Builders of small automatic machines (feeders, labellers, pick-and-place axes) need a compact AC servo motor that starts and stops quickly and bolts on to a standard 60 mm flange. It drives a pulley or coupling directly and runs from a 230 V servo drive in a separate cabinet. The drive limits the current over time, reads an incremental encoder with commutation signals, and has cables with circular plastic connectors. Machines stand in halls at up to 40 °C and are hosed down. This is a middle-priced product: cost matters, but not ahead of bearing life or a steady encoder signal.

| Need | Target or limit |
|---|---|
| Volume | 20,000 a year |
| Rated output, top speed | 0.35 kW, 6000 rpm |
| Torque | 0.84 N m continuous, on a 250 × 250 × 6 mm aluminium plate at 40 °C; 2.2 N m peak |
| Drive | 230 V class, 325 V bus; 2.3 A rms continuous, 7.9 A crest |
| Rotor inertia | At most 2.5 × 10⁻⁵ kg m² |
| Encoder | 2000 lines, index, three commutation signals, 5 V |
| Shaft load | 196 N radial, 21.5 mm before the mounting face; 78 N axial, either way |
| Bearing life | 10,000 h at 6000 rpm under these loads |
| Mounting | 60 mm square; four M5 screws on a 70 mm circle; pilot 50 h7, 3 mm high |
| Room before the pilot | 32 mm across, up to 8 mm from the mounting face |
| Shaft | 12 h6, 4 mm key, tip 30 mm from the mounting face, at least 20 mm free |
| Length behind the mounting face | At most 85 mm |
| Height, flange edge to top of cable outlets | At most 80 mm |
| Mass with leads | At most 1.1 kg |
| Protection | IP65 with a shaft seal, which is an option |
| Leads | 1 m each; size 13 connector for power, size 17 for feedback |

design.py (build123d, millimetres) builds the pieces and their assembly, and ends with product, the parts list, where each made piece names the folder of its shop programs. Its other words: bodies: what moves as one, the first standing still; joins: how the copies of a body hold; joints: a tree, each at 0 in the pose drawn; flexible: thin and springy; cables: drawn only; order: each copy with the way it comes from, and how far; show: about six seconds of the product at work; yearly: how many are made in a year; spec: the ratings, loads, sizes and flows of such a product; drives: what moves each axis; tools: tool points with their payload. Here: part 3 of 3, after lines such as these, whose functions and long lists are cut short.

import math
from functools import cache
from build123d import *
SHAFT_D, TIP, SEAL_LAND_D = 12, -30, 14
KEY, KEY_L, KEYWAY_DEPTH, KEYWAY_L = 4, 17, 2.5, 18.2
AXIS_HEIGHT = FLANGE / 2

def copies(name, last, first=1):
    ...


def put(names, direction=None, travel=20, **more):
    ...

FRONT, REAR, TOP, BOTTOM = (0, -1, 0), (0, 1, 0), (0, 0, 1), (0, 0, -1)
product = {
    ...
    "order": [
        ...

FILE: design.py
        put("Wave washer-1", FRONT, 35), put("Front shield-1", FRONT, 48), *[put(f"@tie screw {k}", REAR, 50) for k in (1, 4, 2, 3)],
        put("Encoder base-1", REAR, 15), put(copies("Base screw", 2), REAR, 12), put("@detector", REAR, 15), put(copies("Detector screw", 2), REAR, 15),
        put("@disc", REAR, 18), put("@main board", REAR, 15), put(copies("Board screw", 2), REAR, 18),
        put("Encoder plug-1", path=[[0, 0, -4], [0, 15, 0]]), put("Set screw-1", TOP, 32),
        put("Cover O-ring-1", REAR, 20), put("Encoder cover-1", REAR, 25), put(copies("Cover screw", 4), REAR, 28),
        put("Feedback gasket-1", TOP, 15), put("@feedback cap", TOP, 10), put("Power gasket-1", TOP, 15),
        put("Earth lug-1", TOP, 12), put("@earth screw", TOP, 15), put("@power cap", TOP, 15), put(copies("Cap screw", 4), TOP, 20),
        put("Label-1", (-1, 0, 0), 5), put("Label-2", (1, 0, 0), 5), put("Warning sign-1", REAR, 5), put("Key-1", TOP, 8), put("Key tie-1", in_place="tied"),
        put("@power connector", (-1, 0, 0.5), 30), put("@feedback connector", (-1, 0, 0.3), 30), put("Lead tie-1", in_place="tied"),
    ],
    # The key's tie is for shipping and comes off before the motor runs
    "show": [{"move": {"shaft": 90}, "seconds": 0.8}, {"move": {"shaft": 180}, "seconds": 0.8}, {"move": {"shaft": -180}, "seconds": 1.4},
             {"move": {"shaft": 1080}, "seconds": 3, "steady": True}],
    "spec": {
        # The mass includes about 135 g of leads. IP65 holds for the body; at the shaft it needs the optional lip seal, which isn't fitted
        "grams": 950, "volts": 230, "watts": 350, "ip": 65,
        "mates": [["Front shield-1", "PCD 70"]],
        "loads": [{"on": "Shaft-1", "newtons": 196, "way": [0, 0, -1], "at": [0, TIP + KEY_L / 2, AXIS_HEIGHT]},
                  {"on": "Shaft-1", "newtons": 78, "way": [0, 1, 0], "at": [0, TIP, AXIS_HEIGHT]}, {"joint": "shaft", "newton_metres": 2.2}],
    },
}
